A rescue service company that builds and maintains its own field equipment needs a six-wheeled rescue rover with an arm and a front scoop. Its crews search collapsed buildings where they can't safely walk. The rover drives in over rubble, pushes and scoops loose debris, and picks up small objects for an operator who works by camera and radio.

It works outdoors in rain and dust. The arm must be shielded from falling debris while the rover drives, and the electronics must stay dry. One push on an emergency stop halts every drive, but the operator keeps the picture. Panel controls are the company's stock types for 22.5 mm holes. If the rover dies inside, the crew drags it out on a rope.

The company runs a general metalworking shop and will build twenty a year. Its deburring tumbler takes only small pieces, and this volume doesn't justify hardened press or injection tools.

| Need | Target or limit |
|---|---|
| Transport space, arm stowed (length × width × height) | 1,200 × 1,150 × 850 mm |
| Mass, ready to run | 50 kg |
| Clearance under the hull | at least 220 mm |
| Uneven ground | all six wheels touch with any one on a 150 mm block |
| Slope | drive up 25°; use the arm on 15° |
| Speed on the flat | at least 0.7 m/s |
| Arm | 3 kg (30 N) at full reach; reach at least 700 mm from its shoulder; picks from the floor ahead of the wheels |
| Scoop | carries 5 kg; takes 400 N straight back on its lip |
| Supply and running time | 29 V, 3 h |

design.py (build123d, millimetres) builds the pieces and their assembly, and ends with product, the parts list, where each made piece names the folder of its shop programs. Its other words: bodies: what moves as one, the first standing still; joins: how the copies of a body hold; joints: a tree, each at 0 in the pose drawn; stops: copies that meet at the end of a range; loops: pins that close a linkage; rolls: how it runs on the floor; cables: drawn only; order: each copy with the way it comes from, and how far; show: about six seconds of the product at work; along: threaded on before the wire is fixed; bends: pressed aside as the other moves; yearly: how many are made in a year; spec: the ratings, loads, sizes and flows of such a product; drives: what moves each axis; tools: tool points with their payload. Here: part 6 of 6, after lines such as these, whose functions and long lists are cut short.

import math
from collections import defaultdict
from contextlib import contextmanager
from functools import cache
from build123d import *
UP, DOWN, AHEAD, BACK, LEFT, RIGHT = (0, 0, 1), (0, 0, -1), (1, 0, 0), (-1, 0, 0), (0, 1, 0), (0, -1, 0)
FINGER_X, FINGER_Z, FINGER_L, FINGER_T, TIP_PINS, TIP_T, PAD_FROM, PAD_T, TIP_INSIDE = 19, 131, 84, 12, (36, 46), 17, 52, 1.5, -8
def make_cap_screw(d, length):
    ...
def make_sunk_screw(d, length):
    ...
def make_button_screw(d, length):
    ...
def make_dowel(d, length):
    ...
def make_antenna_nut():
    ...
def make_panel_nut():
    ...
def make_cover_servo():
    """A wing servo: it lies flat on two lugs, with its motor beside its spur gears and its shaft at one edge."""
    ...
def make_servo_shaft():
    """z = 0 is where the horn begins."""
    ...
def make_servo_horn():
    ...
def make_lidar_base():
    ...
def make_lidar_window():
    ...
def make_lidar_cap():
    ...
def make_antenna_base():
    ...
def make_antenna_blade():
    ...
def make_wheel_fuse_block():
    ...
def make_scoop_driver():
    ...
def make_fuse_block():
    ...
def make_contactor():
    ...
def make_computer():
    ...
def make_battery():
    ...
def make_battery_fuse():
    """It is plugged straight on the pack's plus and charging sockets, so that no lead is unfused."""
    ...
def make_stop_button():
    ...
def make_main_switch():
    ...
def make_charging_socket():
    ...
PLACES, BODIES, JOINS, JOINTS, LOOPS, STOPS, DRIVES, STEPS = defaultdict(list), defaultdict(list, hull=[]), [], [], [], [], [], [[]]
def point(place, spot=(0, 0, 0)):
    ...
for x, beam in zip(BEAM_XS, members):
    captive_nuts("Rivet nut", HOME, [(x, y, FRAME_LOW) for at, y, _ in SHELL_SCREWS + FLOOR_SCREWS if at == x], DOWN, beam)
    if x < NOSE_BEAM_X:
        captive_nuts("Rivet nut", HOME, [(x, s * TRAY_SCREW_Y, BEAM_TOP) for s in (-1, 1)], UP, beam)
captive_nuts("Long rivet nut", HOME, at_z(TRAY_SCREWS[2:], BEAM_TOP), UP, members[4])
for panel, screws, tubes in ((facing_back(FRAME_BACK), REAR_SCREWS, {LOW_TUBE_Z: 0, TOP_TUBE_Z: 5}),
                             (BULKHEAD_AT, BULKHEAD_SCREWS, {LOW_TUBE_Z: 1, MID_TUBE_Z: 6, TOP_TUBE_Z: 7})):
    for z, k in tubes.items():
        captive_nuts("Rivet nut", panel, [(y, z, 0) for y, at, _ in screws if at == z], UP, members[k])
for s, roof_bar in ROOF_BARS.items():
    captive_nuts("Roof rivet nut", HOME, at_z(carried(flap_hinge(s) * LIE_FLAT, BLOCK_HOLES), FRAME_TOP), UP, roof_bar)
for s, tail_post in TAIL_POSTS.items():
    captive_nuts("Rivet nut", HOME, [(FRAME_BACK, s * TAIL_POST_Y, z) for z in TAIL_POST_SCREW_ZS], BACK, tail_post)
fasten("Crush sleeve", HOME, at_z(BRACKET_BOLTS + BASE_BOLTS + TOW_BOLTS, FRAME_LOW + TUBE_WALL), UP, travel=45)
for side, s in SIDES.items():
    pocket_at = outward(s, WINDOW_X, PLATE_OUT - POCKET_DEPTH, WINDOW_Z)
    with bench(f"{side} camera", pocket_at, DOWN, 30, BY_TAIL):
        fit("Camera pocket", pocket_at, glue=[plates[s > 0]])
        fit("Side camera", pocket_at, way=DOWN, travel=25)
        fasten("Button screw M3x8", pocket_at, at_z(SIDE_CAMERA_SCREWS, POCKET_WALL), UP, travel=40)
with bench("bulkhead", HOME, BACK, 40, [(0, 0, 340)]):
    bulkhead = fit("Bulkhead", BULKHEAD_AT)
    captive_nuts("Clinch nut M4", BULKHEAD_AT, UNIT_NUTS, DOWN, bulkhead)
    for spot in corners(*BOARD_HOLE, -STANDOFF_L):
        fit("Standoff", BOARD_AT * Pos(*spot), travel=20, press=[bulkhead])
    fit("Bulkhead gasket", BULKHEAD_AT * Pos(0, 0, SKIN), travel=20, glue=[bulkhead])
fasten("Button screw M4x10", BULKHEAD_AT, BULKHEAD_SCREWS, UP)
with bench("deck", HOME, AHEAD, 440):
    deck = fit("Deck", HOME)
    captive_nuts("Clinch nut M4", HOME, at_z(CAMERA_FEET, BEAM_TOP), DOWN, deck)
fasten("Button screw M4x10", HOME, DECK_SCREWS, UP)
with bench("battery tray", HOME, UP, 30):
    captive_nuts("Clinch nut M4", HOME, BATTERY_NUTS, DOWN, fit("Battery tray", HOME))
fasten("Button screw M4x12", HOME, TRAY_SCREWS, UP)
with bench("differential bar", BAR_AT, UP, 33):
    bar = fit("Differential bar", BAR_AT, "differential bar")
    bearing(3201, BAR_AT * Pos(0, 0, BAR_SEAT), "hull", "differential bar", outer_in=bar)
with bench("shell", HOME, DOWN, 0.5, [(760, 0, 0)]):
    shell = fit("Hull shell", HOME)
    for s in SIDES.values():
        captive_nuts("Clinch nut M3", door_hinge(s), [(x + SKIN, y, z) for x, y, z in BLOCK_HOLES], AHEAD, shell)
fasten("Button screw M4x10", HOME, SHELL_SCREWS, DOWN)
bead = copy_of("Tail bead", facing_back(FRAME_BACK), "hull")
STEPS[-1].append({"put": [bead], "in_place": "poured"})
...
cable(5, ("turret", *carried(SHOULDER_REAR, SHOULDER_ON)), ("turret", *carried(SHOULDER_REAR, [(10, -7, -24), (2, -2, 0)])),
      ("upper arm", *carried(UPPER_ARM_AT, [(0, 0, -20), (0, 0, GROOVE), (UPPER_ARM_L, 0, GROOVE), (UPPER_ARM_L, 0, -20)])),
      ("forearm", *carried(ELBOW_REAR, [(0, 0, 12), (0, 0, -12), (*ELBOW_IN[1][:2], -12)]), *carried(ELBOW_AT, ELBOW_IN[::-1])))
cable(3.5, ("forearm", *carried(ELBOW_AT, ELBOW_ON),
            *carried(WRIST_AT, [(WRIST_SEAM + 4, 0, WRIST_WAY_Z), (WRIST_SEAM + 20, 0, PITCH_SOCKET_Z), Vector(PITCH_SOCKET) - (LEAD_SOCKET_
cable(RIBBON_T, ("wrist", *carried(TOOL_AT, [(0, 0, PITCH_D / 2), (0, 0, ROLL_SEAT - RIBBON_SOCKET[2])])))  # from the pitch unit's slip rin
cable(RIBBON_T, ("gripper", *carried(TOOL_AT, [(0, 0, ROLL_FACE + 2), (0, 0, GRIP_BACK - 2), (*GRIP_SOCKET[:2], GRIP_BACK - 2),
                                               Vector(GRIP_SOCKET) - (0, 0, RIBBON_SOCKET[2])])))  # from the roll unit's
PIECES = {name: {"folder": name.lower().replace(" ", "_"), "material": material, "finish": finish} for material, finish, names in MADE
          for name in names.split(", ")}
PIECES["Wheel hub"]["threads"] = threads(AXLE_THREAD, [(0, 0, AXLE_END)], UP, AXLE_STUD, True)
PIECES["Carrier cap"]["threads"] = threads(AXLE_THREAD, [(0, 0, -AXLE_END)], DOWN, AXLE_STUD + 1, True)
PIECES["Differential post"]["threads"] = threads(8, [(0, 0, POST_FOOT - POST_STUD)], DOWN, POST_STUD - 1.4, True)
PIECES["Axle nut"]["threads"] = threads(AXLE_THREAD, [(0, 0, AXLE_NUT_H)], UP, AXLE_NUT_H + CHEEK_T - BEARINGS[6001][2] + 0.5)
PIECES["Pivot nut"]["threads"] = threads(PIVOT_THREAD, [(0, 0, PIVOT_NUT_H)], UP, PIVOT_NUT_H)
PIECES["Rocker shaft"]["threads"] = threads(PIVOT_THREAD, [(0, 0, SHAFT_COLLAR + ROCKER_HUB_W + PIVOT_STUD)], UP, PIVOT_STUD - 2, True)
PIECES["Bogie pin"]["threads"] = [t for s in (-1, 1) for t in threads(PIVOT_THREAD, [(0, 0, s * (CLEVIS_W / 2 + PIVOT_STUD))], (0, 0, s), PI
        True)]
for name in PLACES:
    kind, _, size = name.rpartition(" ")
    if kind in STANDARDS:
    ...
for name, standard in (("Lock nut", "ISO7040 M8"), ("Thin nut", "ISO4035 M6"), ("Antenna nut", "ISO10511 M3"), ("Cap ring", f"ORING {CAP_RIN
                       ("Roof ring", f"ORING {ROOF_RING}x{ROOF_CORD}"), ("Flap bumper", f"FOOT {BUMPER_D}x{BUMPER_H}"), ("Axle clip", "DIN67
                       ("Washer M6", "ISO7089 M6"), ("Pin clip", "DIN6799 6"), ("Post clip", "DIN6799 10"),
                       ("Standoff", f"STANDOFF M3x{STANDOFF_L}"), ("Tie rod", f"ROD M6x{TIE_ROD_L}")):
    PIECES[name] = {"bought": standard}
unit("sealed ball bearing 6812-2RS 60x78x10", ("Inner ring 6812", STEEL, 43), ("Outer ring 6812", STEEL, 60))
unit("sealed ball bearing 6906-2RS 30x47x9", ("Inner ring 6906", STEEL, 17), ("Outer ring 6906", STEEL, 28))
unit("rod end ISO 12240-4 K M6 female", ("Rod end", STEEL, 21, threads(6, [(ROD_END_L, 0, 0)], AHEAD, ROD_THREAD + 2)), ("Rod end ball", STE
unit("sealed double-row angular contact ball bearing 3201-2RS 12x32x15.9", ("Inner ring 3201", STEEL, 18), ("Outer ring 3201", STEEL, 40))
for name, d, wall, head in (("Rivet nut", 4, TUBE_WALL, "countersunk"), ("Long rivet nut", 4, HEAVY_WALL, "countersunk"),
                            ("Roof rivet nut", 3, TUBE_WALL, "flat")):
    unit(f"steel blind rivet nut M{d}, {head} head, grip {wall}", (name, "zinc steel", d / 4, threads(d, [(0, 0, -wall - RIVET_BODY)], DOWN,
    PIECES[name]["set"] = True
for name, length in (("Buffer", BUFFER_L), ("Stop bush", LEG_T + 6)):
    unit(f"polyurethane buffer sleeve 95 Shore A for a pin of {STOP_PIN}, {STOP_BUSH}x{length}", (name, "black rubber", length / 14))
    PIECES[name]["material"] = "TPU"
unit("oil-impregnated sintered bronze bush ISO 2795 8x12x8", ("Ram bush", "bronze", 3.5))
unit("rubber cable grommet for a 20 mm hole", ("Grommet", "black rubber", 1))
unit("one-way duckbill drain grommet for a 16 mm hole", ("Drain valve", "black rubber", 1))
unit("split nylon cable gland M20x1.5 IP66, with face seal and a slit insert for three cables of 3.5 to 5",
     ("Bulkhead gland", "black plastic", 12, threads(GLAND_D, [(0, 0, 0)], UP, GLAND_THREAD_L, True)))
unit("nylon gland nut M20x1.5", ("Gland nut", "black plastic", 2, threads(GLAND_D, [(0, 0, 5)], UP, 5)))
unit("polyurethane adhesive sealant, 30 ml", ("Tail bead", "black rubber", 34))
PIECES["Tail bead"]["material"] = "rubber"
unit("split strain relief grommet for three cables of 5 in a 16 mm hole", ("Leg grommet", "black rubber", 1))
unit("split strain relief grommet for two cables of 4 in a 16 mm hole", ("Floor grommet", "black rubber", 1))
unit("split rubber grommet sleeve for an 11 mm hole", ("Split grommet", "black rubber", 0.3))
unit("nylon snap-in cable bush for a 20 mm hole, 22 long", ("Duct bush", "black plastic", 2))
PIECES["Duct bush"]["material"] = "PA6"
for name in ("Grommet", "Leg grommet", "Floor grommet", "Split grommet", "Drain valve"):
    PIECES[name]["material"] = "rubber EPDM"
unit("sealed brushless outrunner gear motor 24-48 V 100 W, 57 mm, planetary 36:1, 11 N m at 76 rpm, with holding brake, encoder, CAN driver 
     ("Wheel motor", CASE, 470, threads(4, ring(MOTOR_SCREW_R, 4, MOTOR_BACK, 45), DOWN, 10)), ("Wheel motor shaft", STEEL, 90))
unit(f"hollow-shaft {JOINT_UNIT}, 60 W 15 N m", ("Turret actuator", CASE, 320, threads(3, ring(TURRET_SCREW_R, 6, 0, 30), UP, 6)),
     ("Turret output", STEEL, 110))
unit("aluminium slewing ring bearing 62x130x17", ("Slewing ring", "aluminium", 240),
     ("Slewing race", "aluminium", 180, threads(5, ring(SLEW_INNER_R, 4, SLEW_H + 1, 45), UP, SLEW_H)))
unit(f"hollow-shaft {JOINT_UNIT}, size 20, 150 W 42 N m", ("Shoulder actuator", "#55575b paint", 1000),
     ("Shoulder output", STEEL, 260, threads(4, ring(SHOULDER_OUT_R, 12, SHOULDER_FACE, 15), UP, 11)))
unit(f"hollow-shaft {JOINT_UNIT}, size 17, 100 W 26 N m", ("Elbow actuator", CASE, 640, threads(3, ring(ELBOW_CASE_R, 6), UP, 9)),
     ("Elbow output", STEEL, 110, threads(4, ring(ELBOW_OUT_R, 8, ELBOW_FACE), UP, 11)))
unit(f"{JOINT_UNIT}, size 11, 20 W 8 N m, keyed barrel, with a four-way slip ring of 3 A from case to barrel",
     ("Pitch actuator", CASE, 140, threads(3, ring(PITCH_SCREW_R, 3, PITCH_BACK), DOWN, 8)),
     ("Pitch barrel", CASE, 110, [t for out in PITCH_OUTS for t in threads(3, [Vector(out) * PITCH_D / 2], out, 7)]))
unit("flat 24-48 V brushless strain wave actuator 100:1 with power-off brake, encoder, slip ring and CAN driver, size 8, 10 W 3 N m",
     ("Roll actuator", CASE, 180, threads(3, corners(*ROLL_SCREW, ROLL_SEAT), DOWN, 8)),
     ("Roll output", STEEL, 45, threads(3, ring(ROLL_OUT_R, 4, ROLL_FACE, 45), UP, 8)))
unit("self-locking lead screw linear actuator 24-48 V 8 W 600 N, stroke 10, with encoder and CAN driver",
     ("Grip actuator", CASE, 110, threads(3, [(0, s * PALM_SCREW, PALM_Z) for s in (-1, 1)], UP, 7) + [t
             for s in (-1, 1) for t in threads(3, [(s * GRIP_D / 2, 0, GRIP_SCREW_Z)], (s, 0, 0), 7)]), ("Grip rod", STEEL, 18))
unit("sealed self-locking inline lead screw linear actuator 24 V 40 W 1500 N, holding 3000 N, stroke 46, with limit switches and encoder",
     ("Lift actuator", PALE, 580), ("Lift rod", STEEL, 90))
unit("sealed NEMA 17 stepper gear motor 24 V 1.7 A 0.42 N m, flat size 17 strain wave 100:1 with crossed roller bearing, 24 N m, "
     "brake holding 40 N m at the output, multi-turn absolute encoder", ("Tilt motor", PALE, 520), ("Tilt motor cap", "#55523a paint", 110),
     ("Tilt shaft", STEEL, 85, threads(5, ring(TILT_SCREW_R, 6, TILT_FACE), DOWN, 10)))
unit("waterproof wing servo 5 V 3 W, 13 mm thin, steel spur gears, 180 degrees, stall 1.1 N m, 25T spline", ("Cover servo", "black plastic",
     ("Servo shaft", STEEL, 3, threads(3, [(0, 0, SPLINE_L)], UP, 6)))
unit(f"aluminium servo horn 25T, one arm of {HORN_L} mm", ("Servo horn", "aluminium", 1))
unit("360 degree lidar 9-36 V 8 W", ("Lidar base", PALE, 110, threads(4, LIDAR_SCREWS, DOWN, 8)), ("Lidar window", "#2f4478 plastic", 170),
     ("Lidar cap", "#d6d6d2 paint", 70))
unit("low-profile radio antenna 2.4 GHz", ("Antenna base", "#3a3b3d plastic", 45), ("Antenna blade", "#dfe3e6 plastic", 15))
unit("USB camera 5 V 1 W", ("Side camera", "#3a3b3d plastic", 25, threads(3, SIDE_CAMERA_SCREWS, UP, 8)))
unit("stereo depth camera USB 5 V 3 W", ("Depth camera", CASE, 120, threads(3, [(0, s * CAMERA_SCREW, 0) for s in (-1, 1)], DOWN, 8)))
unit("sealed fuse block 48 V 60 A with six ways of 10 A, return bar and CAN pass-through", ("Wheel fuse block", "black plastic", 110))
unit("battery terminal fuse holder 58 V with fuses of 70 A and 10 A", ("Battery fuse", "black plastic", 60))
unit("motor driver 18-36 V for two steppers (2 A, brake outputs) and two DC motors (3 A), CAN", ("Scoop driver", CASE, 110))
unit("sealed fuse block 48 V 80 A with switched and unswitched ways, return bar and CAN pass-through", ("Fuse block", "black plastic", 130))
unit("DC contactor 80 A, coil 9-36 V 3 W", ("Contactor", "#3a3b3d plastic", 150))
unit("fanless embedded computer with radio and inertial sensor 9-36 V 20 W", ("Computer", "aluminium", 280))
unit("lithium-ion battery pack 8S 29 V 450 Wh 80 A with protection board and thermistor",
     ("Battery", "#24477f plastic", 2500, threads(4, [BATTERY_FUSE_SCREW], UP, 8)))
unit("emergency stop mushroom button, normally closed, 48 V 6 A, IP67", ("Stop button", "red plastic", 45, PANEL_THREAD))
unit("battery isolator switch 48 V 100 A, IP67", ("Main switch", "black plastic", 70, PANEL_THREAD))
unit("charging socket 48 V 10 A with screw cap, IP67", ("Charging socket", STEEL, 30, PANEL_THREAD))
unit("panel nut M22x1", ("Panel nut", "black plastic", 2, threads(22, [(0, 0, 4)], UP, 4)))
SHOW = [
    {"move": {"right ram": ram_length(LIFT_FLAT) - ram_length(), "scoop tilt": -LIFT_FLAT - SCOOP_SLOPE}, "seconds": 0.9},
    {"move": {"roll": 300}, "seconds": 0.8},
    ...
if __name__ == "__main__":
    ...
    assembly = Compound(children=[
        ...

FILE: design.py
        *[place * make_lidar_base() for place in PLACES["Lidar base"]],  # Lidar base
        *[place * make_lidar_window() for place in PLACES["Lidar window"]],  # Lidar window
        *[place * make_lidar_cap() for place in PLACES["Lidar cap"]],  # Lidar cap
        *[place * make_antenna_base() for place in PLACES["Antenna base"]],  # Antenna base
        *[place * make_antenna_blade() for place in PLACES["Antenna blade"]],  # Antenna blade
        *[place * make_antenna_nut() for place in PLACES["Antenna nut"]],  # Antenna nut
        *[place * make_cover_servo() for place in PLACES["Cover servo"]],  # Cover servo
        *[place * make_servo_shaft() for place in PLACES["Servo shaft"]],  # Servo shaft

        *[place * make_servo_horn() for place in PLACES["Servo horn"]],  # Servo horn
        *[place * make_scoop_driver() for place in PLACES["Scoop driver"]],  # Scoop driver
        *[place * make_fuse_block() for place in PLACES["Fuse block"]],  # Fuse block
        *[place * make_wheel_fuse_block() for place in PLACES["Wheel fuse block"]],  # Wheel fuse block
        *[place * make_battery_fuse() for place in PLACES["Battery fuse"]],  # Battery fuse
        *[place * make_contactor() for place in PLACES["Contactor"]],  # Contactor
        *[place * make_computer() for place in PLACES["Computer"]],  # Computer
        *[place * make_battery() for place in PLACES["Battery"]],  # Battery
        *[place * make_stop_button() for place in PLACES["Stop button"]],  # Stop button
        *[place * make_panel_nut() for place in PLACES["Panel nut"]],  # Panel nut
        *[place * make_main_switch() for place in PLACES["Main switch"]],  # Main switch
        *[place * make_charging_socket() for place in PLACES["Charging socket"]],  # Charging socket
        *[place * make_button_screw(3, 6) for place in PLACES["Button screw M3x6"]],  # Button screw M3x6
        *[place * make_button_screw(3, 8) for place in PLACES["Button screw M3x8"]],  # Button screw M3x8
        *[place * make_button_screw(3, 16) for place in PLACES["Button screw M3x16"]],  # Button screw M3x16
        *[place * make_button_screw(4, 10) for place in PLACES["Button screw M4x10"]],  # Button screw M4x10
        *[place * make_button_screw(4, 12) for place in PLACES["Button screw M4x12"]],  # Button screw M4x12
        *[place * make_button_screw(4, 6) for place in PLACES["Button screw M4x6"]],  # Button screw M4x6
        *[place * make_button_screw(4, 8) for place in PLACES["Button screw M4x8"]],  # Button screw M4x8
        *[place * make_button_screw(5, 16) for place in PLACES["Button screw M5x16"]],  # Button screw M5x16
        *[place * make_button_screw(6, 50) for place in PLACES["Button screw M6x50"]],  # Button screw M6x50
        *[place * make_cap_screw(3, 10) for place in PLACES["Cap screw M3x10"]],  # Cap screw M3x10
        *[place * make_cap_screw(3, 25) for place in PLACES["Cap screw M3x25"]],  # Cap screw M3x25
        *[place * make_cap_screw(4, 25) for place in PLACES["Cap screw M4x25"]],  # Cap screw M4x25
        *[place * make_cap_screw(4, 30) for place in PLACES["Cap screw M4x30"]],  # Cap screw M4x30
        *[place * make_cap_screw(4, 35) for place in PLACES["Cap screw M4x35"]],  # Cap screw M4x35
        *[place * make_cap_screw(4, 50) for place in PLACES["Cap screw M4x50"]],  # Cap screw M4x50
        *[place * make_cap_screw(4, 8) for place in PLACES["Cap screw M4x8"]],  # Cap screw M4x8
        *[place * make_cap_screw(5, 14) for place in PLACES["Cap screw M5x14"]],  # Cap screw M5x14
        *[place * make_cap_screw(5, 16) for place in PLACES["Cap screw M5x16"]],  # Cap screw M5x16
        *[place * make_cap_screw(5, 25) for place in PLACES["Cap screw M5x25"]],  # Cap screw M5x25
        *[place * make_cap_screw(6, 20) for place in PLACES["Cap screw M6x20"]],  # Cap screw M6x20
        *[place * make_cap_screw(6, 50) for place in PLACES["Cap screw M6x50"]],  # Cap screw M6x50
        *[place * make_cap_screw(8, 25) for place in PLACES["Cap screw M8x25"]],  # Cap screw M8x25
        *[place * make_dowel(3, 16) for place in PLACES["Dowel 3x16"]],  # Dowel 3x16
        *[place * make_dowel(5, 14) for place in PLACES["Dowel 5x14"]],  # Dowel 5x14
        *[place * make_sunk_screw(3, 10) for place in PLACES["Sunk screw M3x10"]],  # Sunk screw M3x10
        *[place * make_sunk_screw(3, 12) for place in PLACES["Sunk screw M3x12"]],  # Sunk screw M3x12
        *[place * make_sunk_screw(3, 8) for place in PLACES["Sunk screw M3x8"]],  # Sunk screw M3x8
        *[place * make_sunk_screw(4, 8) for place in PLACES["Sunk screw M4x8"]],  # Sunk screw M4x8
        *[place * make_sunk_screw(4, 25) for place in PLACES["Sunk screw M4x25"]],  # Sunk screw M4x25
        *[place * make_sunk_screw(5, 16) for place in PLACES["Sunk screw M5x16"]],  # Sunk screw M5x16
        *[place * make_sunk_screw(5, 25) for place in PLACES["Sunk screw M5x25"]],  # Sunk screw M5x25
    ])

product = {
    "name": "Six-wheeled rescue rover with arm",
    "yearly": 20,
    "pieces": PIECES,
    "bodies": dict(BODIES),
    "joins": JOINS,
    "joints": JOINTS,
    "loops": LOOPS,
    "stops": STOPS,
    "bends": BENDS,
    "drives": DRIVES,
    "tools": [{"on": "Palm-1", "at": point(TOOL_AT, (0, 0, FINGER_Z + FINGER_L - 15)), "payload_kg": 3}, {"on": "Scoop pan-1", "at": point(SCOOP_AT, (35, 0, -20)), "payload_kg": 5}],
    "rolls": {"along": list(AHEAD), "wheels": WHEELS},
    "cables": CABLES,
    "order": STEPS[0],
    "show": SHOW,
    "spec": {"grams": 50000, "volts": 29, "run_hours": 3,
             "loads": [{"on": "Scoop lip-1", "newtons": 400, "way": list(BACK)}, {"on": "Palm-1", "newtons": 30, "way": list(DOWN)}]},
}
